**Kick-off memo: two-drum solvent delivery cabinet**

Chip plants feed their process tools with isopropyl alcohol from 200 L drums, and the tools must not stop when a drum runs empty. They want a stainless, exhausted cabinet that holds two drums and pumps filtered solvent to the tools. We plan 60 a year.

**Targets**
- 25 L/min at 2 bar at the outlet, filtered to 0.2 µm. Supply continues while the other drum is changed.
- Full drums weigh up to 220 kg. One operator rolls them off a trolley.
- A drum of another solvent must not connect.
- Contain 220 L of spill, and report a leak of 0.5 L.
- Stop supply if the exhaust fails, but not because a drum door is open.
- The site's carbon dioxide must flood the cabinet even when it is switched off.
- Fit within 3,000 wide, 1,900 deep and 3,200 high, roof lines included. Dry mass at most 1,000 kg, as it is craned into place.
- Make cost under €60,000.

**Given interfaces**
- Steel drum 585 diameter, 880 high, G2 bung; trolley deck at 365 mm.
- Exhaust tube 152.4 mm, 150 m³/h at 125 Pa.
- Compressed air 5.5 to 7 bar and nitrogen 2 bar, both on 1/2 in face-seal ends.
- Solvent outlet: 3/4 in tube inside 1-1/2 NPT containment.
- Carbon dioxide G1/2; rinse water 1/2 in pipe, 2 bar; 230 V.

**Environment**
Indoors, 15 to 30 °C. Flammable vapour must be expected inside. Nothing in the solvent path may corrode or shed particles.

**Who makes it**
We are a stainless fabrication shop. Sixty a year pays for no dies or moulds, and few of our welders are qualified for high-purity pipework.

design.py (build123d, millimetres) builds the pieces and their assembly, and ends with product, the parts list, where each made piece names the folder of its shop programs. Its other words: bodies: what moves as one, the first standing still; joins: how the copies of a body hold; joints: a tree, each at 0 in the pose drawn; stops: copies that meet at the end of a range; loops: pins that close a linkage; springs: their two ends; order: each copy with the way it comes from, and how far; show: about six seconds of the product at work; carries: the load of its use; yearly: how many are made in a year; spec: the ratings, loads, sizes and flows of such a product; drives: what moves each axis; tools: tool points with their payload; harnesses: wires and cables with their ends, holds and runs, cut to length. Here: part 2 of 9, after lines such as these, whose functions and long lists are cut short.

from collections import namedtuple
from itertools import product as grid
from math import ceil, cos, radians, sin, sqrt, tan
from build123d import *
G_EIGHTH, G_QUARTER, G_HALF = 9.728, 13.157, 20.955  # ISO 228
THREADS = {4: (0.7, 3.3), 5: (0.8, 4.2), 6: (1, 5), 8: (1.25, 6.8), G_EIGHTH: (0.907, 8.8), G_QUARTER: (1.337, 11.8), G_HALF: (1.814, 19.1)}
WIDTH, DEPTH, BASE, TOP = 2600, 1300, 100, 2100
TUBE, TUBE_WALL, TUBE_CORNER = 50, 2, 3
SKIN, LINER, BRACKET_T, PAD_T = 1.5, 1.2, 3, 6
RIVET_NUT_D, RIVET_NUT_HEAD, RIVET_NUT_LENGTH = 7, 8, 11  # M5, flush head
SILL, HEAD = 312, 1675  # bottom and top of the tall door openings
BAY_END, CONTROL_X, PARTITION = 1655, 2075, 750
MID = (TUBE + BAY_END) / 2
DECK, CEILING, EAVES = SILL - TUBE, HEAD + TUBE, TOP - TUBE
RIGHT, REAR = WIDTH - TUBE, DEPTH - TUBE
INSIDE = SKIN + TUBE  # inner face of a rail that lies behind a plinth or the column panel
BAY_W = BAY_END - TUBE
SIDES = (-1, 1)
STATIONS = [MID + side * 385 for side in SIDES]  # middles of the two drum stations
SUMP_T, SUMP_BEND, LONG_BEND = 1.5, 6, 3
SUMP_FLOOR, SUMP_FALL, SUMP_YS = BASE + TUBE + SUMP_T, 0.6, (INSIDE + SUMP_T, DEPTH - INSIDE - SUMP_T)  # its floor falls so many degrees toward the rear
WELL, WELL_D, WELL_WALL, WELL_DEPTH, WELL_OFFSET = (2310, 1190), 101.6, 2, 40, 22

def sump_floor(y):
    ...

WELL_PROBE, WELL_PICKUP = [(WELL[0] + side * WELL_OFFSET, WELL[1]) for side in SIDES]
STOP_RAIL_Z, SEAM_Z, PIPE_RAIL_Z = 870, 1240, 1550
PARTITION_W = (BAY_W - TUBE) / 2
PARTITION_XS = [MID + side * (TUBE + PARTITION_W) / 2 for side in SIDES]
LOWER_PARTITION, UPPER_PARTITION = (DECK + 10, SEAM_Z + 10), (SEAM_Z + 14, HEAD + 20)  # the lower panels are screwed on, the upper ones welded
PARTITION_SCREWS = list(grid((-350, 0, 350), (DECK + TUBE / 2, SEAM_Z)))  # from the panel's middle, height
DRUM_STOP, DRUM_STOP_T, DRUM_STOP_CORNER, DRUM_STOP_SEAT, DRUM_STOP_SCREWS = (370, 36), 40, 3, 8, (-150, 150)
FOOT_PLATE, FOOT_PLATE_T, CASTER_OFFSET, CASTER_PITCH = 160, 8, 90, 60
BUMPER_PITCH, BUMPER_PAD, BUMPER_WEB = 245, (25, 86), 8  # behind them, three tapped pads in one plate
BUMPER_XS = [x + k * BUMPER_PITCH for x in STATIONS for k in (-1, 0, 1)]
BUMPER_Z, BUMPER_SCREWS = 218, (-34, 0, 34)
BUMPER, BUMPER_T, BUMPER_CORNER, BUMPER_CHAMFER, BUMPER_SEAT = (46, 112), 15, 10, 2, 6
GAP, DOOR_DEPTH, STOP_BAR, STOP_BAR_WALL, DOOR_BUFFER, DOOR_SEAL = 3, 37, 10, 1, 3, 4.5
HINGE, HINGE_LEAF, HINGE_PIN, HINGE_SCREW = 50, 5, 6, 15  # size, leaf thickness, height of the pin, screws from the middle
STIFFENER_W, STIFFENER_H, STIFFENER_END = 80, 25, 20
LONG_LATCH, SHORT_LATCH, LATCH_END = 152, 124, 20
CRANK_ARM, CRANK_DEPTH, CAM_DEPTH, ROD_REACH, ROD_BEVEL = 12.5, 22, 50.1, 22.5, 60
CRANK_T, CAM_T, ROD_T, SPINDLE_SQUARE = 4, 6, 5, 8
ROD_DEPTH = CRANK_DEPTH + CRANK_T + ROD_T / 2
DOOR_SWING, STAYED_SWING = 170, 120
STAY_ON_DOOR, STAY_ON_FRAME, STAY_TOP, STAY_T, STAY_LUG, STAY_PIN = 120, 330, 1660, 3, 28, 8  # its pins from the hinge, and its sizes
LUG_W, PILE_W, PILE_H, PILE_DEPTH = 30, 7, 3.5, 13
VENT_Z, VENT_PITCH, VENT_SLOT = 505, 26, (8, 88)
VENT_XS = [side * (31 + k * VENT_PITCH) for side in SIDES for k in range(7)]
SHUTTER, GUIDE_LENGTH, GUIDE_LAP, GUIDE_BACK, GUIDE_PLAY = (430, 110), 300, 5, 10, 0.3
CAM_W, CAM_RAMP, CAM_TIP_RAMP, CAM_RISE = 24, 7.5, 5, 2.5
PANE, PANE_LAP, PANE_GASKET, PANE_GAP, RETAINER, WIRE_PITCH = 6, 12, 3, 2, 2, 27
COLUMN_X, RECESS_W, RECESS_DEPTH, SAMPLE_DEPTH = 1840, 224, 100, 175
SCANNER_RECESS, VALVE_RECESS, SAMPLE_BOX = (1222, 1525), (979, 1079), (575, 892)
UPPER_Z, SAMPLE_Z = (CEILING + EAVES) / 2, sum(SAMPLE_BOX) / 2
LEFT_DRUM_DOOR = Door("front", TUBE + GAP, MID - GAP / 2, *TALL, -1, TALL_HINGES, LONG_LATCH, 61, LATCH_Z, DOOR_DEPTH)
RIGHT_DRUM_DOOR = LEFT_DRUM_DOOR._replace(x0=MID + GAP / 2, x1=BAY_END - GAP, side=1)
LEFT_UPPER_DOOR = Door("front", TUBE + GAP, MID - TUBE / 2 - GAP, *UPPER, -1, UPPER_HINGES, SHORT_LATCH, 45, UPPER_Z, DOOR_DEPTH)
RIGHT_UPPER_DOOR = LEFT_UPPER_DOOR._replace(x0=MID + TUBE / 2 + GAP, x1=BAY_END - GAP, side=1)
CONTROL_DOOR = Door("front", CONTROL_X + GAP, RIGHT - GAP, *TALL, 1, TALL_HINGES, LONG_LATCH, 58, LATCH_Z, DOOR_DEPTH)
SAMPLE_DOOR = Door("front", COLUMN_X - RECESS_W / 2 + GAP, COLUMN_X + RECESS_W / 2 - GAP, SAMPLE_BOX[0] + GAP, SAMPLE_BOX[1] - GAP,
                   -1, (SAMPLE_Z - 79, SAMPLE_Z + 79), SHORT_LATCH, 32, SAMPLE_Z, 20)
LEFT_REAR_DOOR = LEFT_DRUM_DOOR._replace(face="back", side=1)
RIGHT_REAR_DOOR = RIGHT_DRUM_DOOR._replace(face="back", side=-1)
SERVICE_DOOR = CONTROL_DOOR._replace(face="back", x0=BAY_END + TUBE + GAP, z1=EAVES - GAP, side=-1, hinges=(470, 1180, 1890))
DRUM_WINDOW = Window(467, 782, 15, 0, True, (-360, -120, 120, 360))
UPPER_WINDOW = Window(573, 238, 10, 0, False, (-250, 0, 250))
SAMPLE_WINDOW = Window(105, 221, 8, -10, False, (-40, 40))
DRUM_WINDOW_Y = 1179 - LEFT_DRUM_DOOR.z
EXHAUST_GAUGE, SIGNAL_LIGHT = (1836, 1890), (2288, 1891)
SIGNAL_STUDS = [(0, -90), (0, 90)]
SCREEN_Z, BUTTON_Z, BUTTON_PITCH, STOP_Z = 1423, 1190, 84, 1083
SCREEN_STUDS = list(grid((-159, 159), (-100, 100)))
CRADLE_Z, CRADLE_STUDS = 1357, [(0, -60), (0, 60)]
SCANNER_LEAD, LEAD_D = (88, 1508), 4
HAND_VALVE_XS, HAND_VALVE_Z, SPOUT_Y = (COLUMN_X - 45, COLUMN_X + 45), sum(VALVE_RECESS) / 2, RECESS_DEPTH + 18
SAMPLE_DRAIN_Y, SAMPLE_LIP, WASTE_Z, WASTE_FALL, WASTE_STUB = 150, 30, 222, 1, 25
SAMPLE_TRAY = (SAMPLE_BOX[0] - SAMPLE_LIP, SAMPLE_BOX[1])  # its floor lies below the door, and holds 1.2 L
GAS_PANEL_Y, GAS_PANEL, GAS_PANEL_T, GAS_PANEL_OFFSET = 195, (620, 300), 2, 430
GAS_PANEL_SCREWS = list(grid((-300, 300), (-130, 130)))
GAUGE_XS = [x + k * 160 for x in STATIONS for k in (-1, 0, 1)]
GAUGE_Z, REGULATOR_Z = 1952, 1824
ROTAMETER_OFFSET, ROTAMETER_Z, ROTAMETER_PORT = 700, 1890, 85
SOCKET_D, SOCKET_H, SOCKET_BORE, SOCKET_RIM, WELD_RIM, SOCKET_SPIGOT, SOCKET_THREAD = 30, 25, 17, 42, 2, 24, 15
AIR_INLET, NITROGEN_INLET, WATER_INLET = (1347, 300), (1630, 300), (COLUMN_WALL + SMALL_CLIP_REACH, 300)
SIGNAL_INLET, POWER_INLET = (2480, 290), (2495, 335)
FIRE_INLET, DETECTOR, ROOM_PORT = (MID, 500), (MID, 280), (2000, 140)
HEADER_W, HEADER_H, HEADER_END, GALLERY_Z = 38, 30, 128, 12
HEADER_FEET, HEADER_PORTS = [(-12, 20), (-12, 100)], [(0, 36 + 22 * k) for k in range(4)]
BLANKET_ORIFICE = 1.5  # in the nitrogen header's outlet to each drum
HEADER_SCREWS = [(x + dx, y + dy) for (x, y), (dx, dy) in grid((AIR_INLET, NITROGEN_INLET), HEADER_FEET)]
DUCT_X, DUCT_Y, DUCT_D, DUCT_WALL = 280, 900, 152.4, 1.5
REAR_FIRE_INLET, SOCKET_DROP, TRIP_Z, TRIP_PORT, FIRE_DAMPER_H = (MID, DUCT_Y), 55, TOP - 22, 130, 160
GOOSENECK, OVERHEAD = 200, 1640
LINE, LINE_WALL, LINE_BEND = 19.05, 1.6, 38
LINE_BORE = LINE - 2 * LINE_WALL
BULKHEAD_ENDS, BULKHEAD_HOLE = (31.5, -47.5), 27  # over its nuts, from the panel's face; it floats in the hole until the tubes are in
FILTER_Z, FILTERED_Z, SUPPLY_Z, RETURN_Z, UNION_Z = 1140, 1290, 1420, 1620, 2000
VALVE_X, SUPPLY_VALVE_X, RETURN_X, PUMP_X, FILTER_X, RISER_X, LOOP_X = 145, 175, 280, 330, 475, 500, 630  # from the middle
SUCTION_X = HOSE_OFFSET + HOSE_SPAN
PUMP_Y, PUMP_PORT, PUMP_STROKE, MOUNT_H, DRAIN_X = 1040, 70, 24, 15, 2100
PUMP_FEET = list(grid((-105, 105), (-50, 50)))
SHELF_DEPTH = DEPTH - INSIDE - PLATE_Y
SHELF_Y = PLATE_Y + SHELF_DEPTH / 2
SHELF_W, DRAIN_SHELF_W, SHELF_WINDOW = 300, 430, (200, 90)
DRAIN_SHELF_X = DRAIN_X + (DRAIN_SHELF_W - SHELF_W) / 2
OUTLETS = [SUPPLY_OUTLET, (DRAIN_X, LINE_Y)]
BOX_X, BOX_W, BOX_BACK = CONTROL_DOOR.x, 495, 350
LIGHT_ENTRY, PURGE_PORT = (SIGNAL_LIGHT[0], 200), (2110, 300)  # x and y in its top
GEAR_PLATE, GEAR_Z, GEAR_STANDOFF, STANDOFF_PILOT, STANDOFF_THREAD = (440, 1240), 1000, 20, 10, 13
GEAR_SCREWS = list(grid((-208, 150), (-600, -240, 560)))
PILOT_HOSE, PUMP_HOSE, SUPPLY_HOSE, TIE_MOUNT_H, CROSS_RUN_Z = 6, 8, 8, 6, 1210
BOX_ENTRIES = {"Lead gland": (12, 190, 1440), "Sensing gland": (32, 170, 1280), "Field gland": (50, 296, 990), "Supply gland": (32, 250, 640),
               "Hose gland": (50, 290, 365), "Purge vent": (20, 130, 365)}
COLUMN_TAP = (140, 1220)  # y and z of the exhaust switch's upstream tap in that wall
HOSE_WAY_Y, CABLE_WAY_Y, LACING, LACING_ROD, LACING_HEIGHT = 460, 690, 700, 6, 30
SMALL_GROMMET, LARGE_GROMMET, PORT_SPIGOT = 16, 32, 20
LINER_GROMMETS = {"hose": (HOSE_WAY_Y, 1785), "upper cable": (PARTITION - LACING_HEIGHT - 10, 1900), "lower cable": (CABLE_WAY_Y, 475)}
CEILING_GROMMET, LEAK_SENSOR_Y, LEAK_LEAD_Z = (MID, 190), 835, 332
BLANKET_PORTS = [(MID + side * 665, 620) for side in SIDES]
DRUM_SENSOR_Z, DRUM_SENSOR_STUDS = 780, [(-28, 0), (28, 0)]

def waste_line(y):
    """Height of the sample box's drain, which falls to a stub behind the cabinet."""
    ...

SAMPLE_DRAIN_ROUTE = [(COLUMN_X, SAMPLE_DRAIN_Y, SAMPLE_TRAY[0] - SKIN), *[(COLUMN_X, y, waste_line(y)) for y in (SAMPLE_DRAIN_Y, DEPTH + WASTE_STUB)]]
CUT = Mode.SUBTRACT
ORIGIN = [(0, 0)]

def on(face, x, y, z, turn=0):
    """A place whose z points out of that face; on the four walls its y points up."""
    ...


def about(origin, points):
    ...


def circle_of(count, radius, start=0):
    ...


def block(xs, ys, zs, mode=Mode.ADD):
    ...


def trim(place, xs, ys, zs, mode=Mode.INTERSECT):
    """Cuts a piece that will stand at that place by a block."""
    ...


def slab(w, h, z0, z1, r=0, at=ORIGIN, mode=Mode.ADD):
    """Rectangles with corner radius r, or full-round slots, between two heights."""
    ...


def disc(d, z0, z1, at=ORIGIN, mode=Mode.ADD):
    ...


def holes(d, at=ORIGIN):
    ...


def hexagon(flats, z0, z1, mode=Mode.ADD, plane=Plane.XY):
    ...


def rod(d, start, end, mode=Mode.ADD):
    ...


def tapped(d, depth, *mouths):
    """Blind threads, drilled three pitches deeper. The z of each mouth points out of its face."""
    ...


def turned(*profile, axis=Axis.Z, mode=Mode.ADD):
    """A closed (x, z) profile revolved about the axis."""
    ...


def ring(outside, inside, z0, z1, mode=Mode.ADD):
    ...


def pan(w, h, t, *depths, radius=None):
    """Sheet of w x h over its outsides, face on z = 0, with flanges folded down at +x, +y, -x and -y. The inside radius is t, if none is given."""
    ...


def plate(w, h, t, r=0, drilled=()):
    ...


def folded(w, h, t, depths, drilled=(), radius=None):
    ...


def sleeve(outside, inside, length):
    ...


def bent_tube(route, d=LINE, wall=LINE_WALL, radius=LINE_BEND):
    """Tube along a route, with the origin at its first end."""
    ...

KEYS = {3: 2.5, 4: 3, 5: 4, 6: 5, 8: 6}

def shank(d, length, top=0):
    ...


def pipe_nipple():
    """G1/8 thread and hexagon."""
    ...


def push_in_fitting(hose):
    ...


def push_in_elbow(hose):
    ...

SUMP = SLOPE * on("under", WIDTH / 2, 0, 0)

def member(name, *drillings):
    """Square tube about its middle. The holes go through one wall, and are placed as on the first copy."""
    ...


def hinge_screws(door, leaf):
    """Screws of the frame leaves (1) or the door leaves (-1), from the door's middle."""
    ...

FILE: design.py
def make_mullion():
    return member("Mullion")


def make_control_head_rail():
    return member("Control head rail")


def make_bay_head_rail():
    return member("Bay head rail")


def make_column_head_rail():
    return member("Column head rail")


def make_rear_head_rail():
    return member("Rear head rail")


# Door openings, wide and high; square bars round each carry its seal
BAY_OPENING = (BAY_W, HEAD - SILL)
UPPER_OPENING, CONTROL_OPENING, SERVICE_OPENING = [(door.w + 2 * GAP, door.h + 2 * GAP) for door in (LEFT_UPPER_DOOR, CONTROL_DOOR, SERVICE_DOOR)]


def stop_bar(length):
    """Square tube."""
    with BuildPart() as piece:
        with BuildSketch(Plane.YZ), Locations((0, -STOP_BAR / 2)):
            RectangleRounded(STOP_BAR, STOP_BAR, STOP_BAR_WALL)
            Rectangle(STOP_BAR - 2 * STOP_BAR_WALL, STOP_BAR - 2 * STOP_BAR_WALL, mode=CUT)
        extrude(amount=length / 2, both=True)
    return piece.part


def make_bay_stop_bar():
    """Solid, for the lugs of the door stays."""
    return plate(BAY_OPENING[0], STOP_BAR, STOP_BAR)


def make_upper_stop_bar():
    return stop_bar(UPPER_OPENING[0])


def make_control_stop_bar():
    return stop_bar(CONTROL_OPENING[0])


def make_service_stop_bar():
    return stop_bar(SERVICE_OPENING[0])


def make_tall_jamb_bar():
    return stop_bar(BAY_OPENING[1] - 2 * STOP_BAR)


def make_upper_jamb_bar():
    return stop_bar(UPPER_OPENING[1] - 2 * STOP_BAR)


def make_service_jamb_bar():
    return stop_bar(SERVICE_OPENING[1] - 2 * STOP_BAR)


def door_seal(w, h):
    """Foam strip, which the door squeezes by a third."""
    with BuildPart() as piece:
        slab(w, h, 0, DOOR_SEAL)
        slab(w - 2 * STOP_BAR, h - 2 * STOP_BAR, 0, DOOR_SEAL, mode=CUT)
    return piece.part


def make_bay_seal():
    return door_seal(*BAY_OPENING)


def make_upper_seal():
    return door_seal(*UPPER_OPENING)


def make_control_seal():
    return door_seal(*CONTROL_OPENING)


def make_service_seal():
    return door_seal(*SERVICE_OPENING)


def make_meeting_seal():
    """Pile strip on the edge of one door of a pair. It wipes the other, so either opens first."""
    return plate(PILE_H, LEFT_DRUM_DOOR.h - 4 * SKIN, PILE_W)


CASTER_SCREWS = list(grid((-CASTER_PITCH / 2, CASTER_PITCH / 2), repeat=2))
CASTER_AXLE = (20, -59)


def make_foot_plate():
    middle = (FOOT_PLATE - TUBE) / 2
    with BuildPart() as piece:
        slab(FOOT_PLATE, FOOT_PLATE, -FOOT_PLATE_T, 0, TUBE_CORNER, [(middle, middle)])
        holes(17)
        holes(8, about((-CASTER_OFFSET, -CASTER_OFFSET), CASTER_SCREWS))
    return piece.part


POSTS = list(grid((TUBE / 2, WIDTH - TUBE / 2), (TUBE / 2, DEPTH - TUBE / 2)))


def make_post_cap():
    """Closes a corner post; the nut under it takes an M16 eye bolt for lifting."""
    side = TUBE - 2 * TUBE_WALL - 0.2
    return plate(side, side, FOOT_PLATE_T, 2, [(17, ORIGIN)])


LACING_ROUTE = [(-LACING / 2, 0, 0), (-LACING / 2, 0, LACING_HEIGHT), (LACING / 2, 0, LACING_HEIGHT), (LACING / 2, 0, 0)]


def make_lacing_bar():
    """Hoses and cables are tied along it."""
    return bent_tube(LACING_ROUTE, LACING_ROD, 0, 2 * LACING_ROD)


def make_levelling_foot():
    with BuildPart() as piece:
        turned((0, 0), (42, 0), (42, 7), (36, 14), (14, 25), (8, 28), (8, 135), (0, 135))
        hexagon(19, 29, 39)
    return piece.part


def make_caster_fork():
    x, z = CASTER_AXLE
    with BuildPart() as piece:
        slab(80, 80, -4, 0, 8)
        holes(9, CASTER_SCREWS)
        disc(58, -20, -4)
        with BuildSketch(Plane.XZ.offset(16), Plane.XZ.offset(-19)):
            Polygon((-21, -20), (x - 9, z - 10), (x + 11, z - 10), (21, -20), align=None)
        extrude(amount=3)
        rod(10, (x, -23, z), (x, 23, z))
    return piece.part


def make_caster_wheel():
    x, z = CASTER_AXLE
    with BuildPart() as piece:
        rod(63, (x, -15.7, z), (x, 15.7, z))
        fillet(piece.edges().filter_by(GeomType.CIRCLE), 4)
        rod(10.1, (x, -16, z), (x, 16, z), CUT)
    return piece.part


# ---------------------------------------------------------------- Skins, liners and boxes


def make_sump():
    """Floor and side walls. Its two ends are seal-welded all along to the end plates, so no corner is left open."""
    with BuildPart() as piece:
        pan(RIGHT - TUBE, DEPTH, SUMP_T, DECK - BASE, 0, DECK - BASE, 0, radius=SUMP_BEND)
        trim(SUMP, (0, WIDTH), SUMP_YS, (0, DECK))
        holes(WELL_D - 2 * WELL_WALL, [(WELL[0] - WIDTH / 2, DEPTH / 2 - WELL[1])])
    return piece.part


SUMP_END_H = DECK - BASE - TUBE
SUMP_END_Z = DECK - SUMP_END_H / 2


def waste_hole(y, z):
    """For the sample drain, in a rear plate whose middle is at that height."""
    return LINE + 0.25, [(WIDTH / 2 - COLUMN_X, waste_line(y) - z)]


def make_sump_front():
    return plate(RIGHT - TUBE, DECK - sump_floor(INSIDE) + SUMP_T, SUMP_T)


def make_sump_back():
    return plate(RIGHT - TUBE, SUMP_END_H, SUMP_T, drilled=[waste_hole(SUMP_YS[1], SUMP_END_Z)])


def make_sump_well():
    """Welded under the lowest part of the floor; the leak probe and the drain pump's pickup stand in it."""
    with BuildPart() as piece:
        disc(WELL_D, -WELL_DEPTH, 0)
        fillet(piece.edges().sort_by(Axis.Z)[0], 12)
        offset(amount=-WELL_WALL, openings=piece.faces().sort_by(Axis.Z)[-1])
    return piece.part


def make_front_plinth():
    screws = [(x, BUMPER_Z + z) for x in BUMPER_XS for z in BUMPER_SCREWS]
    return plate(RIGHT - TUBE, SILL - BASE, SKIN, drilled=[(6.6, about((WIDTH / 2, (BASE + SILL) / 2), screws))])


def make_rear_plinth():
    return plate(RIGHT - TUBE, SILL - BASE, SKIN, drilled=[waste_hole(DEPTH, (BASE + SILL) / 2)])


def make_bumper():
    screws = [(0, z) for z in BUMPER_SCREWS]
    with BuildPart() as piece:
        slab(*BUMPER, 0, BUMPER_T, BUMPER_CORNER)
        chamfer(piece.edges().group_by(Axis.Z)[-1], BUMPER_CHAMFER)
        holes(6.6, screws)
        disc(16, BUMPER_SEAT, BUMPER_T, screws, CUT)
    return piece.part


def make_bumper_plate():
    w, h = BUMPER_PAD
    with BuildPart() as piece:
        slab(2 * BUMPER_PITCH + w, h, -PAD_T, 0, 3)
        slab(BUMPER_PITCH - w, h - 2 * BUMPER_WEB, -PAD_T, 0, 5, [(side * BUMPER_PITCH / 2, 0) for side in SIDES], CUT)
        holes(6, list(grid((-BUMPER_PITCH, 0, BUMPER_PITCH), BUMPER_SCREWS)))
    return piece.part


def make_side_skin():
    return plate(DEPTH - 2 * TUBE_CORNER, TOP - BASE, LINER)


def make_rear_panel():
    return folded(BAY_W, EAVES - CEILING, LINER, [20] * 4)


ROOF_SOCKETS = [AIR_INLET, NITROGEN_INLET, WATER_INLET, SIGNAL_INLET, POWER_INLET, FIRE_INLET]


def make_roof():
    openings = [(SOCKET_SPIGOT + 0.2, ROOF_SOCKETS), (40, OUTLETS), (17, POSTS), (DUCT_D - 2 * DUCT_WALL, [(DUCT_X, DUCT_Y)]),
                (SOCKET_D + 0.2, [REAR_FIRE_INLET]), (PORT_SPIGOT + 0.2, [ROOM_PORT])]
    return plate(WIDTH - 2, DEPTH - 2, SKIN, 2, [(d, about((WIDTH / 2, DEPTH / 2), at)) for d, at in openings])


COLUMN_CORNER = (BAY_END, SILL + 2)


def make_column_panel():
    """The fixed front of the service column and the field above the control door, from its lower left corner."""
    outline = [COLUMN_CORNER, (CONTROL_X, COLUMN_CORNER[1]), (CONTROL_X, HEAD), (RIGHT, HEAD), (RIGHT, TOP), (BAY_END, TOP)]
    screws = [(door.x + x, door.z + z) for door in (RIGHT_DRUM_DOOR, RIGHT_UPPER_DOOR, SAMPLE_DOOR) for x, z in hinge_screws(door, 1)]
    studs = [(SIGNAL_LIGHT[0] + x, SIGNAL_LIGHT[1] + z) for x, z in SIGNAL_STUDS]
    with BuildPart() as piece:
        with BuildSketch():
            Polygon(*about(COLUMN_CORNER, outline), align=None)
        extrude(amount=-SKIN)
        for (low, high), corner in ((SCANNER_RECESS, 2), (VALVE_RECESS, 10), (SAMPLE_BOX, 0)):
            slab(RECESS_W, high - low, -SKIN, 0, corner, about(COLUMN_CORNER, [(COLUMN_X, (low + high) / 2)]), CUT)
        for d, at in ((7, screws), (115, [EXHAUST_GAUGE]), (16, [SIGNAL_LIGHT]), (4.5, studs)):
            holes(d, about(COLUMN_CORNER, at))
    return piece.part


def make_left_liner():
    return folded(PARTITION - TUBE, EAVES - SILL, LINER, [20] * 4, radius=LONG_BEND)


def make_right_liner():
    ways = [((INSIDE + PARTITION) / 2 - y, z - (SILL + EAVES) / 2) for y, z in LINER_GROMMETS.values()]
    return folded(PARTITION - INSIDE, EAVES - SILL, LINER, [20] * 4, [(LARGE_GROMMET, ways)], LONG_BEND)


CEILING_MIDDLE = (MID, (TUBE + PARTITION) / 2)


def make_bay_ceiling():
    openings = [(SOCKET_SPIGOT + 0.2, [FIRE_INLET]), (20.5, [DETECTOR]), (6.6, HEADER_SCREWS), (SMALL_GROMMET, [CEILING_GROMMET]),
                (PORT_SPIGOT + 0.2, BLANKET_PORTS)]
    return folded(BAY_W, PARTITION - TUBE, SKIN, [25] * 4, [(d, about(CEILING_MIDDLE, at)) for d, at in openings])


LOWER_PARTITION_Z, UPPER_PARTITION_Z = sum(LOWER_PARTITION) / 2, sum(UPPER_PARTITION) / 2


def make_lower_partition():
    """The slots along its foot let the heavy vapour through to the exhaust."""
    middle = (PARTITION_XS[0], LOWER_PARTITION_Z)
    with BuildPart() as piece:
        slab(PARTITION_W - 4, LOWER_PARTITION[1] - LOWER_PARTITION[0], -LINER, 0, 2)
        holes(5.5, about((0, LOWER_PARTITION_Z), PARTITION_SCREWS))
        holes(5.5, about(middle, [(STATIONS[0] + x, STOP_RAIL_Z) for x in DRUM_STOP_SCREWS]))
        holes(4.5, about(middle, [(STATIONS[0] + x, DRUM_SENSOR_Z) for x, _ in DRUM_SENSOR_STUDS]))
        holes(SMALL_GROMMET, about(middle, [(MID - PUMP_X, LEAK_LEAD_Z)]))
        slab(12, 90, -LINER, 0, 6, [(50 * k, 400 - LOWER_PARTITION_Z) for k in range(-5, 6)], CUT)
    return piece.part


def make_upper_partition():
    bulkheads = about((PARTITION_XS[0], UPPER_PARTITION_Z), [(MID - SUCTION_X, OVERHEAD), (MID - RETURN_X, RETURN_Z)])
    return plate(PARTITION_W - 4, UPPER_PARTITION[1] - UPPER_PARTITION[0], LINER, 2, [(BULKHEAD_HOLE, bulkheads)])


def make_gas_box_back():
    return folded(PARTITION_W, EAVES - CEILING, LINER, [20] * 4)


def recess(span, depth, drilled):
    """Back and sides of a recess in the service column."""
    return folded(RECESS_W + 2 * SKIN, span[1] - span[0], SKIN, [depth, 0, depth, 0], drilled)


def make_scanner_recess():
    middle = (0, sum(SCANNER_RECESS) / 2)
    studs = [(x, CRADLE_Z + z) for x, z in CRADLE_STUDS]
    return recess(SCANNER_RECESS, RECESS_DEPTH, [(4.5, about(middle, studs)), (12.2, about(middle, [(-SCANNER_LEAD[0], SCANNER_LEAD[1])]))])


def make_valve_recess():
    return recess(VALVE_RECESS, RECESS_DEPTH, [(16.5, [(x - COLUMN_X, 0) for x in HAND_VALVE_XS])])


def make_recess_end():
    return plate(RECESS_W + 2 * SKIN, RECESS_DEPTH, SKIN)


def make_sample_box():
    """The holes in its back open to the exhausted column."""
    return recess(SAMPLE_TRAY, SAMPLE_DEPTH, [(10, [(25 * k, 150) for k in range(-3, 4)])])


def make_sample_keeper():
    """The sample door shuts on the buffer at its front, and the cam turns behind it."""
    return plate(STOP_BAR, 80, TUBE - SAMPLE_DOOR.depth - DOOR_BUFFER)


def make_door_buffer():
    with BuildPart() as piece:
        disc(STOP_BAR, -DOOR_BUFFER, 0)
    return piece.part


SAMPLE_BOX_Y, GRID_H = SKIN + SAMPLE_DEPTH / 2, SAMPLE_LIP + 40


def make_sample_box_top():
    return plate(RECESS_W + 2 * SKIN, SAMPLE_DEPTH, SKIN, drilled=[(7, [(x - COLUMN_X, SPOUT_Y - SAMPLE_BOX_Y) for x in HAND_VALVE_XS])])


def make_sample_box_floor():
    return plate(RECESS_W + 2 * SKIN, SAMPLE_DEPTH, SKIN, drilled=[(LINE_BORE, [(0, SAMPLE_DRAIN_Y - SAMPLE_BOX_Y)])])


def make_sample_grid():
    """The bottle stands on it, and drips fall through."""
    return folded(RECESS_W - 4, SAMPLE_DEPTH - 40, SKIN, [0, GRID_H, 0, GRID_H], [(8, list(grid(range(-90, 91, 30), range(-45, 46, 30))))])


def make_sample_drain():
    """Fore-run and rinse water pass through the sump in this tube, to the site's solvent drain."""
    return bent_tube(SAMPLE_DRAIN_ROUTE)


def make_control_box():
    with BuildPart() as piece:
        pan(BOX_W, CEILING - SILL - 2 * SKIN, SKIN, BOX_BACK - INSIDE, 0, BOX_BACK - TUBE, 0)
        holes(STANDOFF_PILOT + 0.1, [(-x, GEAR_Z + z - (SILL + CEILING) / 2) for x, z in GEAR_SCREWS])
        for thread_d, *spot in (*BOX_ENTRIES.values(), (PORT_SPIGOT, *COLUMN_TAP)):
            (y, z), = about((BOX_BACK, (SILL + CEILING) / 2), [spot])
            rod(thread_d + 0.3, (0, z, y), (BOX_W, z, y), CUT)
    return piece.part


BOX_MIDDLE = (BOX_X, (INSIDE + BOX_BACK) / 2)


def make_control_box_floor():
    return plate(BOX_W, BOX_BACK - INSIDE, SKIN)


def make_control_box_top():
    openings = [(17, [SIGNAL_INLET, POWER_INLET]), (12.3, [LIGHT_ENTRY]), (PORT_SPIGOT + 0.2, [PURGE_PORT])]
    return plate(BOX_W, BOX_BACK - INSIDE, SKIN, drilled=[(d, about(BOX_MIDDLE, at)) for d, at in openings])


def shelf(w, x, *drilled):
    """Its holes are given in x from the pump's middle, which stands x to the left of its own, and in y from the cabinet's front. Drips fall through the window to the sump."""
    with BuildPart() as piece:
        pan(w, SHELF_DEPTH, BRACKET_T, *[30] * 4)
        slab(*SHELF_WINDOW, -BRACKET_T, 0, 20, [(-x, PUMP_Y - SHELF_Y)], CUT)
        for d, at in ((6.6, about((0, -PUMP_Y), PUMP_FEET)), *drilled):
            holes(d, about((x, SHELF_Y), at))
    return piece.part


def make_pump_shelf():
    """Tapped M20 x 1 for a leak sensor."""
    return shelf(SHELF_W, 0, (20, [(0, LEAK_SENSOR_Y)]))


def make_drain_shelf():
    probe, pickup = about((DRAIN_X, 0), [WELL_PROBE, WELL_PICKUP])
    return shelf(DRAIN_SHELF_W, DRAIN_SHELF_X - DRAIN_X, (20, [probe]), (LINE + 0.25, [pickup]))


def make_shelf_pad():
    """A frame under a shelf, tapped for the pump's four mounts."""
    (x, y), margin = PUMP_FEET[-1], 9
    with BuildPart() as piece:
        slab(2 * (x + margin), 2 * (y + margin), -PAD_T, 0, margin)
        slab(*SHELF_WINDOW, -PAD_T, 0, 20, mode=CUT)
        holes(6, PUMP_FEET)
    return piece.part


# ---------------------------------------------------------------- Doors


def door_pan(door, window=None, window_y=0, rods=False):
    x, y = door.spindle
    pan(door.w, door.h, SKIN, *[door.depth] * 4, radius=LONG_BEND if door is SERVICE_DOOR else None)
    holes(5.5, hinge_screws(door, -1))
    holes(20.5, [(x, y), (x, y - door.latch + 2 * LATCH_END)])
    if window:
        slab(window.w, window.h, -SKIN, 0, window.r, [(window.x, window_y)], CUT)
    if rods:
        with Locations(*[(x + up * CRANK_ARM, up * door.h / 2, -ROD_DEPTH) for up in SIDES]):
            Box(STOP_BAR + 1, 4 * SKIN, ROD_T + 0.6, mode=CUT)


def drum_door(door):
    with BuildPart() as piece:
        door_pan(door, DRUM_WINDOW, DRUM_WINDOW_Y, rods=True)
        slab(*VENT_SLOT, -SKIN, 0, VENT_SLOT[0] / 2, [(x, VENT_Z - door.z) for x in VENT_XS], CUT)
        holes(4.5, [(0, VENT_Z - door.z)])
    return piece.part


def plain_door(door, **features):
    with BuildPart() as piece:
        door_pan(door, **features)
    return piece.part


def make_left_drum_door():
    return drum_door(LEFT_DRUM_DOOR)


def make_right_drum_door():
    return drum_door(RIGHT_DRUM_DOOR)


def make_upper_door():
    return plain_door(LEFT_UPPER_DOOR, window=UPPER_WINDOW)


def make_sample_door():
    return plain_door(SAMPLE_DOOR, window=SAMPLE_WINDOW)


def make_left_rear_door():
    return plain_door(LEFT_REAR_DOOR, rods=True)


def make_right_rear_door():
    return plain_door(RIGHT_REAR_DOOR, rods=True)


def make_service_door():
    return plain_door(SERVICE_DOOR)


def make_control_door():
    z = CONTROL_DOOR.z
    with BuildPart() as piece:
        door_pan(CONTROL_DOOR)
        slab(302, 228, -SKIN, 0, 3, [(0, SCREEN_Z - z)], CUT)
        holes(4.5, about((0, z - SCREEN_Z), SCREEN_STUDS))
        holes(22.5, [(0, STOP_Z - z), *[(k * BUTTON_PITCH, BUTTON_Z - z) for k in (-1, 0, 1)]])  # IEC 60947-5-1, 22 mm
    return piece.part


def make_door_liner():
    """The inner wall of a drum door, open at the window, the latch, the shutter and the stay's lug."""
    door = LEFT_DRUM_DOOR
    lug_at = (door.pin + STAY_ON_DOOR, STAY_TOP - STAY_T - 0.1 - STOP_BAR / 2 - door.z)
    with BuildPart() as piece:
        slab(door.w - 2 * SKIN, door.h - 2 * SKIN, -LINER, 0)
        slab(DRUM_WINDOW.w + 60, DRUM_WINDOW.h + 40, -LINER, 0, 5, [(0, DRUM_WINDOW_Y)], CUT)
        slab(70, 70, -LINER, 0, 10, [door.spindle], CUT)
        slab(*[size + 40 for size in SHUTTER], -LINER, 0, 5, [(0, VENT_Z - door.z)], CUT)
        slab(LUG_W + 0.2, STOP_BAR + 0.2, -LINER, 0, at=[lug_at], mode=CUT)
    return piece.part


def make_vent_shutter():
    travel = VENT_PITCH / 2
    with BuildPart() as piece:
        slab(*SHUTTER, -LINER, 0, 3, [(-travel / 2, 0)])
        slab(*VENT_SLOT, -LINER, 0, VENT_SLOT[0] / 2, [(x - travel, 0) for x in VENT_XS], CUT)
        slab(travel + 4.2, 4.2, -LINER, 0, 2.1, [(-travel / 2, 0)], CUT)
    return piece.part


def make_shutter_guide():
    """The shutter's edge runs in its rebate, along the x axis."""
    ends = (-GUIDE_LENGTH / 2, GUIDE_LENGTH / 2)
    with BuildPart() as piece:
        block(ends, (-GUIDE_LAP, GUIDE_BACK), (-BRACKET_T, 0))
        block(ends, (-GUIDE_LAP, GUIDE_PLAY), (-LINER - GUIDE_PLAY, 0), CUT)
    return piece.part


def stiffener(door):
    """A channel down the middle of a single-skin door, with which it closes to a box."""
    return folded(STIFFENER_W, door.h - 2 * STIFFENER_END, LINER, [STIFFENER_H, 0, STIFFENER_H, 0], radius=LONG_BEND)


def make_rear_stiffener():
    return stiffener(LEFT_REAR_DOOR)


def make_service_stiffener():
    return stiffener(SERVICE_DOOR)

def hinge_leaf(side, knuckles):
    slab(HINGE / 2 - 6, HINGE, 0, HINGE_LEAF, 3, [(side * (HINGE / 4 + 3), 0)])
    for low, high in knuckles:
        rod(11, (0, low, HINGE_PIN), (0, high, HINGE_PIN))
        block((0, side * 9), (low, high), (1, HINGE_LEAF))
    with Locations(*[(side * HINGE_SCREW, up * HINGE_SCREW, HINGE_LEAF) for up in SIDES]):
        CounterSinkHole(2.75, 5.6, counter_sink_angle=90)


def make_hinge_frame_leaf():
    with BuildPart() as piece:
        hinge_leaf(-1, [(-HINGE / 2, -HINGE / 4), (HINGE / 4, HINGE / 2)])
        rod(6, (0, -HINGE / 4, HINGE_PIN), (0, HINGE / 4, HINGE_PIN))
    return piece.part


def make_hinge_door_leaf():
    with BuildPart() as piece:
        hinge_leaf(1, [(0.1 - HINGE / 4, HINGE / 4 - 0.1)])
        rod(6.1, (0, -HINGE / 4, HINGE_PIN), (0, HINGE / 4, HINGE_PIN), CUT)
    return piece.part


def latch_case(length):
    """Escutcheon with the spindle's barrel at the origin and the lock's barrel below."""
    lock = [(0, 2 * LATCH_END - length)]
    with BuildPart() as piece:
        slab(34, length, 0, 5, 17, [(0, LATCH_END - length / 2)])
        fillet(piece.edges().group_by(Axis.Z)[-1], 4)
        disc(20, -18, 0)
        disc(20, -12, 0, lock)
        disc(18, 5, 10, lock)
        slab(2, 9, 7, 10, at=lock, mode=CUT)
        holes(12.1)
    return piece.part


def latch_lever(length, reach, cam_t):
    """Lever and spindle; its square takes the cam at reach behind the door's face."""
    with BuildPart() as piece:
        slab(20, length - 41, 5.1, 11, 10, [(0, 10 - (length - 41) / 2)])
        fillet(piece.edges().group_by(Axis.Z)[-1], 3)
        disc(12, -reach, 5.1)
        disc(16, -reach, -18.1)
        slab(SPINDLE_SQUARE, SPINDLE_SQUARE, 0.2 - reach - cam_t, -reach, 1)
        disc(5, -reach - cam_t, -reach + 10, mode=CUT)
    return piece.part


def make_rod_latch_case():
    return latch_case(LONG_LATCH)


def make_rod_latch_lever():
    return latch_lever(LONG_LATCH, CRANK_DEPTH, CRANK_T)


def make_long_latch_case():
    return latch_case(LONG_LATCH)


def make_long_latch_lever():
    return latch_lever(LONG_LATCH, CAM_DEPTH, CAM_T)


def make_short_latch_case():
    return latch_case(SHORT_LATCH)


def make_short_latch_lever():
    return latch_lever(SHORT_LATCH, CAM_DEPTH, CAM_T)


def cam(door):
    """Its edges and its tip are ramps, which draw the door onto its seal."""
    reach = door.latch_in + GAP - 2
    half = [(CAM_W / 2, -CAM_T), (CAM_W / 2, -CAM_RISE), (CAM_W / 2 - CAM_RAMP, 0)]
    with BuildPart() as piece:
        with BuildSketch(Plane.YZ.offset(-10)):
            Polygon(*half, *[(-y, z) for y, z in reversed(half)], align=None)
        extrude(amount=reach + 10)
        with BuildSketch(Plane.XZ):
            Polygon((reach, 0), (reach - CAM_TIP_RAMP, 0), (reach, -CAM_RISE), align=None)
        extrude(amount=CAM_W / 2, both=True, mode=CUT)
        slab(SPINDLE_SQUARE + 0.1, SPINDLE_SQUARE + 0.1, -CAM_T, 0, mode=CUT)
    return piece.part


def make_long_cam():
    return cam(CONTROL_DOOR)


def make_short_cam():
    return cam(LEFT_UPPER_DOOR)


def make_sample_cam():
    return cam(SAMPLE_DOOR)


def make_latch_crank():
    with BuildPart() as piece:
        with BuildSketch():
            SlotCenterPoint((0, 0), (CRANK_ARM, CRANK_ARM), 20)
            Rectangle(SPINDLE_SQUARE + 0.1, SPINDLE_SQUARE + 0.1, mode=CUT)
        extrude(amount=-CRANK_T)
        holes(4, [(up * CRANK_ARM, up * CRANK_ARM) for up in SIDES])
    return piece.part


def latch_rod(up):
    """Flat bar from its pin on the crank to its tip in the frame, whose ramp draws the door onto its seal."""
    length = LEFT_DRUM_DOOR.h / 2 - up * LEFT_DRUM_DOOR.spindle[1] - CRANK_ARM + GAP + ROD_REACH
    with BuildPart() as piece:
        with BuildSketch(Plane.YZ):
            Polygon((-7, 0), (-7, -ROD_T), (length, -ROD_T), (length - ROD_T * tan(radians(ROD_BEVEL)), 0), align=None)
        extrude(amount=STOP_BAR / 2, both=True)
        holes(5.1)
    return piece.part


def make_upper_latch_rod():
    return latch_rod(1)


def make_lower_latch_rod():
    return latch_rod(-1)


def shoulder_screw(d, length, shoulder, link_t, head, play=0.2):
    with BuildPart() as piece:
        shank(d, length)
        disc(shoulder, 0, link_t + play)
        disc(head, link_t + play, link_t + 3)
        hexagon(KEYS[d], link_t + 1, link_t + 3, CUT)
    return piece.part


def make_rod_pin():
    return shoulder_screw(4, CRANK_T, 5, ROD_T, 9)


def make_stay_pin():
    return shoulder_screw(6, 9, STAY_PIN, STAY_T, 14)


def stay_span(angle):
    """From the stay's pin on a drum door to its pin on the frame: x toward the latch, y inward."""
    on_door = Vector(STAY_ON_DOOR, HINGE_PIN + DOOR_DEPTH + STAY_LUG).rotate(Axis.Z, -angle)
    return Vector(STAY_ON_FRAME, HINGE_PIN + TUBE + STAY_LUG) - on_door


def make_door_stay():
    """It turns on the door; the far end of its slot meets the frame's pin and stops the door."""
    spans = [stay_span(angle).length for angle in range(STAYED_SWING + 1)]
    shut, wide, slot = int(min(spans)) - 2, round(spans[-1], 1), STAY_PIN + 0.3
    with BuildPart() as piece:
        slab(wide + 24, 20, -STAY_T, 0, 10, [(wide / 2, 0)])
        slab(wide - shut + STAY_PIN, slot, -STAY_T, 0, slot / 2, [((shut + wide) / 2, 0)], CUT)
        holes(slot)
    return piece.part


def lug(reach):
    with BuildPart() as piece:
        block((-LUG_W / 2, LUG_W / 2), (-reach, 10), (-STOP_BAR, 0))
        holes(6)
    return piece.part


def make_stay_lug():
    return lug(STAY_LUG)


def make_door_lug():
    """It passes through the door's liner, and is welded to both walls."""
    return lug(STAY_LUG + DOOR_DEPTH - SKIN)


SWITCH_BRACKET, SWITCH_STANDOFF, SWITCH_OFFSET, SWITCH_REACH = 37, 24.5, 8, 17.5


def make_switch_bracket():
    """Holds an interlock behind the tip of a door's cam."""
    return folded(SWITCH_BRACKET, 30, BRACKET_T, [0, 0, SWITCH_STANDOFF, 0], [(12, [(SWITCH_OFFSET, 0)])])


def sensor_socket(mouth):
    """M12 with four pins, IEC 61076-2-101."""
    with BuildPart() as socket:
        disc(12, -14, 0)
        disc(9, -9, 0, mode=CUT)
        disc(1, -9, -0.5, circle_of(4, 2.5, 45))
    add(mouth * socket.part)


SWITCH_SOCKET, DETECTOR_SOCKET, FLOOD_SOCKET = Pos(0, 0, 25), on("under", 0, 0, -26), on("front", 0, -20, LEAK_LEAD_Z - SILL)
TRANSMITTER_SOCKET, METER_SOCKET, LEAK_SOCKET = Pos(0, 0, 116), on("front", 0, -50, 85), Pos(0, 0, 40)


def make_door_switch():
    with BuildPart() as piece:
        disc(12, -SWITCH_REACH, 12)
        hexagon(17, 0, 4)
        sensor_socket(SWITCH_SOCKET)
    return piece.part


def pane(window):
    w, h = window.w + 2 * PANE_LAP, window.h + 2 * PANE_LAP
    with BuildPart() as piece:
        slab(w, h, -PANE, 0)
        for z, slant in ((-0.3, 45), (-PANE, -45)):
            with BuildSketch(Plane.XY.offset(z)):
                with GridLocations(WIRE_PITCH, 0, (w + h) // WIRE_PITCH, 1):
                    Rectangle(0.7, 2 * h, rotation=slant)
                RectangleRounded(window.w, window.h, window.r, mode=Mode.INTERSECT)
            extrude(amount=0.3, mode=CUT)
    return piece.part


def pane_gasket(window):
    """Closed-cell EPDM foam, which the retainer squeezes by a third."""
    with BuildPart() as piece:
        slab(window.w + 2 * PANE_LAP, window.h + 2 * PANE_LAP, -PANE_GASKET, 0, 2)
        slab(window.w, window.h, -PANE_GASKET, 0, window.r, mode=CUT)
    return piece.part


def glazing(window):
    """Length of the window's two glazing bars, and their distance from its middle."""
    along, across = (window.h, window.w) if window.upright else (window.w, window.h)
    return along + 2 * PANE_LAP + 4, across / 2 + PANE_LAP + 2 + STOP_BAR / 2


def glazing_screws(window):
    spots = grid(window.screws, [side * glazing(window)[1] for side in SIDES])
    return [spot[::-1] if window.upright else spot for spot in spots]


def glazing_bar(window):
    """As thick as the pane and its squeezed gaskets, so that the retainer stops on metal."""
    return plate(glazing(window)[0], STOP_BAR, PANE + 2 * PANE_GAP, drilled=[(4, [(x, 0) for x in window.screws])])


def pane_retainer(window):
    length, offset = glazing(window)
    size = (length, 2 * offset + STOP_BAR)
    with BuildPart() as piece:
        slab(*(size[::-1] if window.upright else size), -RETAINER, 0, 3)
        slab(window.w, window.h, -RETAINER, 0, window.r, mode=CUT)
        holes(4.5, glazing_screws(window))
    return piece.part


def make_drum_pane():
    return pane(DRUM_WINDOW)


def make_drum_pane_gasket():
    return pane_gasket(DRUM_WINDOW)


def make_drum_glazing_bar():
    return glazing_bar(DRUM_WINDOW)


def make_drum_pane_retainer():
    return pane_retainer(DRUM_WINDOW)


def make_upper_pane():
    return pane(UPPER_WINDOW)


def make_upper_pane_gasket():
    return pane_gasket(UPPER_WINDOW)


def make_upper_glazing_bar():
    return glazing_bar(UPPER_WINDOW)


def make_upper_pane_retainer():
    return pane_retainer(UPPER_WINDOW)


def make_sample_pane():
    return pane(SAMPLE_WINDOW)


def make_sample_pane_gasket():
    return pane_gasket(SAMPLE_WINDOW)


def make_sample_glazing_bar():
    return glazing_bar(SAMPLE_WINDOW)


def make_sample_pane_retainer():
    return pane_retainer(SAMPLE_WINDOW)


# ---------------------------------------------------------------- Instruments on the front


EXHAUST_GAUGE_DEPTH, GAS_GAUGE_DEPTH, GAUGE_STUB = 42, 25, 18
EXHAUST_GAUGE_PORTS = {"duct": (0, 0), "room": (0, 30)}


def gauge_case(bezel, dial, height, body, depth, pointer, ports=ORIGIN):
    with BuildPart() as piece:
        turned((0, -depth), (body / 2, -depth), (body / 2, 0), (bezel / 2, 0), (bezel / 2, height - 3), (bezel / 2 - 3, height),
               (dial / 2, height), (dial / 2, 3), (2, 3), (2, 6.5), (0, 6.5))
        with Locations(Rot(0, 0, pointer)):
            block((-0.1 * dial, 0.4 * dial), (-0.7, 0.7), (5.5, 6.5))
        disc(13, -depth - GAUGE_STUB, -depth, ports)
        disc(PILOT_HOSE, -depth - GAUGE_STUB, -depth - 4, ports, CUT)
    return piece.part


def gauge_dial(d, ticks, start, sweep):
    with BuildPart() as piece:
        ring(d, 4, 3, 4.5)
        with PolarLocations(0.4 * d, ticks, start, sweep, endpoint=True):
            block((-0.04 * d, 0.04 * d), (-0.4, 0.4), (4.2, 4.5), CUT)
    return piece.part


def make_exhaust_gauge():
    return gauge_case(121, 101, 15, 114, EXHAUST_GAUGE_DEPTH, 75, EXHAUST_GAUGE_PORTS.values())


def make_exhaust_dial():
    return gauge_dial(101, 21, 30, 120)


def make_exhaust_gauge_lens():
    with BuildPart() as piece:
        disc(101, 12, 14)
    return piece.part


def make_exhaust_gauge_ring():
    return sleeve(128, 114, 8)


def make_gas_gauge():
    return gauge_case(58, 44, 10, 48, GAS_GAUGE_DEPTH, -20)


def make_gas_dial():
    return gauge_dial(44, 11, -45, 270)


def make_gas_gauge_ring():
    return sleeve(58, 48, 6)


REGULATOR_PORTS = {side: on("under", 36 * side, 0, -68) for side in SIDES}
GAUGE_PORT = on("under", 0, 0, -76)


def make_regulator_body():
    """Inlet and outlet have push-in elbows that face the back, with the gauge port between them."""
    with BuildPart() as piece:
        slab(53, 53, -66, -GAS_PANEL_T, 8)
        disc(42, -GAS_PANEL_T, 16)
        disc(12, GAUGE_PORT.position.Z, 40)
        rod(16, (-45, 0, -42), (45, 0, -42))
        for x, y, z in (port.position for port in REGULATOR_PORTS.values()):
            disc(13, z, -42, [(x, y)])
            disc(SUPPLY_HOSE, z, z + 15, [(x, y)], CUT)
            disc(SUPPLY_HOSE - 2, z, -42, [(x, y)], CUT)
        rod(8, (-41, 0, -42), (41, 0, -42), CUT)
        disc(PILOT_HOSE, GAUGE_PORT.position.Z, -42, mode=CUT)
    return piece.part


def make_regulator_knob():
    with BuildPart() as piece:
        turned((6.05, 16.1), (20.5, 16.1), (20.5, 52), (17.5, 55), (0, 55), (0, 40.1), (6.05, 40.1))
        disc(4, 28, 55, circle_of(12, 21.5), CUT)
    return piece.part


def make_regulator_nut():
    with BuildPart() as piece:
        ring(58, 42, 0, 12)
        holes(4, circle_of(12, 30))
    return piece.part


ROTAMETER_PORTS, NEEDLE_VALVE = [(0, up * ROTAMETER_PORT) for up in SIDES], (0, -100)


def make_rotameter():
    with BuildPart() as piece:
        slab(36, 228, 0, 30, 2)
        disc(12, -20, 0, ROTAMETER_PORTS)
        disc(SUPPLY_HOSE, -20, 15, ROTAMETER_PORTS, CUT)
        rod(9, (0, -ROTAMETER_PORT - 5, 15), (0, ROTAMETER_PORT + 5, 15), CUT)
        disc(22, 30, 33, [(0, 100)])
        disc(10, 12, 30, [NEEDLE_VALVE], CUT)
    return piece.part


def make_rotameter_knob():
    with BuildPart() as piece:
        disc(10, 12, 36, [NEEDLE_VALVE])
        disc(22, 36, 50, [NEEDLE_VALVE])
    return piece.part


def make_gas_panel():
    """The left panel; turned over, it is the right one."""
    middle = (MID - GAS_PANEL_OFFSET, UPPER_Z)
    openings = [(48.5, [(x, GAUGE_Z) for x in GAUGE_XS[:3]]), (42.5, [(x, REGULATOR_Z) for x in GAUGE_XS[:3]]),
                (12.5, [(MID - ROTAMETER_OFFSET, ROTAMETER_Z + z) for _, z in ROTAMETER_PORTS])]
    return plate(*GAS_PANEL, GAS_PANEL_T, 3, [(5.5, GAS_PANEL_SCREWS), *[(d, about(middle, at)) for d, at in openings]])


def make_gas_panel_post():
    """An angle with a foot folded on each end."""
    with BuildPart() as piece:
        pan(30, TOP - CEILING, GAS_PANEL_T, 30, 30, 0, 30)
        with Locations(*[(0, UPPER_Z + z - (TOP + CEILING) / 2) for _, z in GAS_PANEL_SCREWS[:2]]):
            CounterSinkHole(RIVET_NUT_D / 2, RIVET_NUT_HEAD / 2, counter_sink_angle=90)
    return piece.part


PORT_THREAD, HEADER_THREAD = 8, 13


def make_gas_header():
    """A G1/2 inlet at the origin, a gallery with a G1/4 plug, and four G1/8 outlets."""
    with BuildPart() as piece:
        block((-HEADER_W / 2, HEADER_W / 2), (-HEADER_W / 2, HEADER_END), (0, HEADER_H))
        rod(THREADS[G_QUARTER][1], (0, 0, GALLERY_Z), (0, HEADER_END, GALLERY_Z), CUT)
        disc(THREADS[G_EIGHTH][1], GALLERY_Z, HEADER_H, HEADER_PORTS, CUT)
        tapped(G_QUARTER, HEADER_THREAD, on("back", 0, HEADER_END, GALLERY_Z))
        tapped(G_HALF, HEADER_THREAD, Pos(0, 0, HEADER_H))
        tapped(G_EIGHTH, PORT_THREAD, *[Pos(*spot, HEADER_H) for spot in HEADER_PORTS])
        tapped(6, HEADER_THREAD, *[on("under", *spot, 0) for spot in HEADER_FEET])
    return piece.part


PORT_D, PORT_RIM, PORT_H, PORT_TAIL, PORT_FLAT, PORT_SIDE_Z = 26, 34, 34, 8, 11, 16
PORT_END, PORT_BACK, PORT_SIDE = Pos(0, 0, PORT_H), on("under", 0, 0, -PORT_TAIL), on("right", PORT_FLAT, 0, PORT_SIDE_Z)


def make_port_boss():
    """A tee of three G1/8 ports that is welded through a wall by its thin rim."""
    core = THREADS[G_EIGHTH][1]
    with BuildPart() as piece:
        disc(PORT_D, 0, PORT_H)
        disc(PORT_RIM, 0, WELD_RIM)
        disc(PORT_SPIGOT, -PORT_TAIL, 0)
        block((PORT_FLAT, PORT_D), (-PORT_D, PORT_D), (PORT_SIDE_Z - 10, PORT_H), CUT)
        holes(core)
        rod(core, (0, 0, PORT_SIDE_Z), PORT_SIDE.position, CUT)
        tapped(G_EIGHTH, PORT_THREAD, PORT_END, PORT_BACK, PORT_SIDE)
    return piece.part


def make_breather_valve():
    """Lets gas out above 50 mbar and air in below -20 mbar, so that a drum neither bulges nor caves in."""
    with BuildPart() as piece:
        pipe_nipple()
        turned((0, 7), (6, 7), (13, 12), (13, 34), (10, 37), (0, 37))
        disc(5, -6, 22, mode=CUT)
        disc(3, 28, 37, circle_of(6, 7), CUT)
    return piece.part


def make_purge_vent():
    """Its sprung disc lifts at 300 Pa: the box stays 50 to 300 Pa above the room at any suction, and is shut when the nitrogen fails."""
    with BuildPart() as piece:
        disc(20, -10, 0)
        hexagon(24, 0, 7)
        turned((0, 7), (10, 7), (8, 26), (0, 26))
        disc(12, -10, 23, mode=CUT)
        disc(3.5, 23, 26, circle_of(6, 4), CUT)
    return piece.part


def make_room_vent():
    with BuildPart() as piece:
        pipe_nipple()
        disc(6, -6, 5, mode=CUT)
        rod(3, (0, -10, 3.5), (0, 10, 3.5), CUT)
    return piece.part


def make_purge_restrictor():
    """Its orifice passes 15 L/min at the full 2 bar."""
    fitting = push_in_fitting(SUPPLY_HOSE)
    with BuildPart() as piece:
        add(fitting)
        ring(SUPPLY_HOSE, 0.8, 0, 2)
    return piece.part


def make_restrictor_elbow():
    """Its orifice passes 50 L/min at the full 2 bar: more than the pumps draw, and no more than a breather valve lets out."""
    elbow = push_in_elbow(SUPPLY_HOSE)
    with BuildPart() as piece:
        add(elbow)
        ring(SUPPLY_HOSE, BLANKET_ORIFICE, 0, 2)
    return piece.part


LENS_YS, LENS_H = (37, 3, -31), 27


def signal_column(inset, low, high, mode=Mode.ADD):
    with BuildSketch(Plane.XZ.offset(-high)) as section, Locations((0, 12)):
        Ellipse(40 - inset, 26 - inset)
        Rectangle(90, 30, align=(Align.CENTER, Align.MIN), mode=Mode.INTERSECT)
    extrude(section.sketch, high - low, mode=mode)


def make_signal_base():
    with BuildPart() as piece:
        for z, inset in ((0, 0), (12, 9)):
            with BuildSketch(Plane.XY.offset(z)) as outline:
                SlotOverall(258 - 2 * inset, 160 - 2 * inset, rotation=90)
                Rectangle(127 - 2 * inset, 258, mode=Mode.INTERSECT)
                fillet(outline.vertices(), 30 - inset)
        loft()
        disc(4, -12, 0, SIGNAL_STUDS)
        disc(14, -15, 0)
    return piece.part


def make_signal_body():
    with BuildPart() as piece:
        signal_column(0, -112, 112)
        with BuildSketch():
            SlotOverall(222, 124, rotation=90)
        extrude(amount=40, mode=Mode.INTERSECT)
        for y in LENS_YS:
            slab(90, LENS_H, 0, 40, at=[(0, y)], mode=CUT)
        signal_column(3, -60, 60)
        slab(30, 2, 34, 40, at=[(0, -62 - 5 * k) for k in range(3)], mode=CUT)
    return piece.part


def signal_lens():
    with BuildPart() as piece:
        signal_column(0, -LENS_H / 2, LENS_H / 2)
        signal_column(3, -LENS_H / 2, LENS_H / 2, CUT)
    return piece.part


SCREEN_POWER, SCREEN_NETWORK = [on("front", x, -113, -30) for x in (-90, -40)]


def make_screen_case():
    with BuildPart() as piece:
        slab(338, 258, 0, 7, 6)
        chamfer(piece.edges().group_by(Axis.Z)[-1], 2)
        slab(234, 178, 4, 7, mode=CUT)
        slab(300, 226, -48, 0, 3)
        disc(4, -12, 0, SCREEN_STUDS)
        for socket, size in ((SCREEN_POWER, (10.4, 8.6, 17)), (SCREEN_NETWORK, (11.9, 6.9, 28))):
            with Locations(socket):
                Box(*size, mode=CUT)
    return piece.part


def make_screen_border():
    with BuildPart() as piece:
        slab(234, 178, 4, 6)
        slab(222, 166, 4, 6, mode=CUT)
    return piece.part


def make_screen_glass():
    with BuildPart() as piece:
        slab(222, 166, 4, 6)
    return piece.part


def make_button_body():
    with BuildPart() as piece:
        turned((0, -18), (11, -18), (11, 0), (17, 0), (17, 7), (15, 10), (12.1, 10), (12.1, 3), (4.1, 3), (4.1, -3), (7, -3), (7, -9), (0, -9))
        slab(12, 17, -48, -18)
    return piece.part


def plunger():
    turned((0, -5), (6.9, -5), (6.9, -3), (4, -3), (4, 7), (12, 7), (12, 12), (11, 13), (0, 13))


def button_cap():
    with BuildPart() as piece:
        plunger()
    return piece.part


def make_stop_mushroom():
    with BuildPart() as piece:
        plunger()
        disc(18, 13, 18)
        disc(40, 18, 30)
        fillet(piece.edges().group_by(Axis.Z)[-1], 7)
    return piece.part


def make_stop_guard():
    with BuildPart() as piece:
        turned((11.2, 0), (40, 0), (40, 4), (34, 30), (31, 30), (31, 2), (11.2, 2))
        slab(14, 20, 0, 4, 7, [(0, 42)])
        holes(7, [(0, 45)])
    return piece.part


def make_buzzer():
    with BuildPart() as piece:
        turned((0, -40), (11, -40), (11, 0), (16, 0), (16, 9), (13, 12), (0, 12))
        disc(2.5, 9, 12, circle_of(6, 7) + ORIGIN, CUT)
    return piece.part


def flowing(rows):
    """A body along y through rounded sections (y, width, back, front)."""
    sections = []
    for y, w, back, front in rows:
        with BuildSketch(Plane.XZ.offset(-y)) as section, Locations((0, (back + front) / 2)):
            RectangleRounded(w, front - back, 0.4 * min(w, front - back))
        sections.append(section.sketch)
    loft(sections)
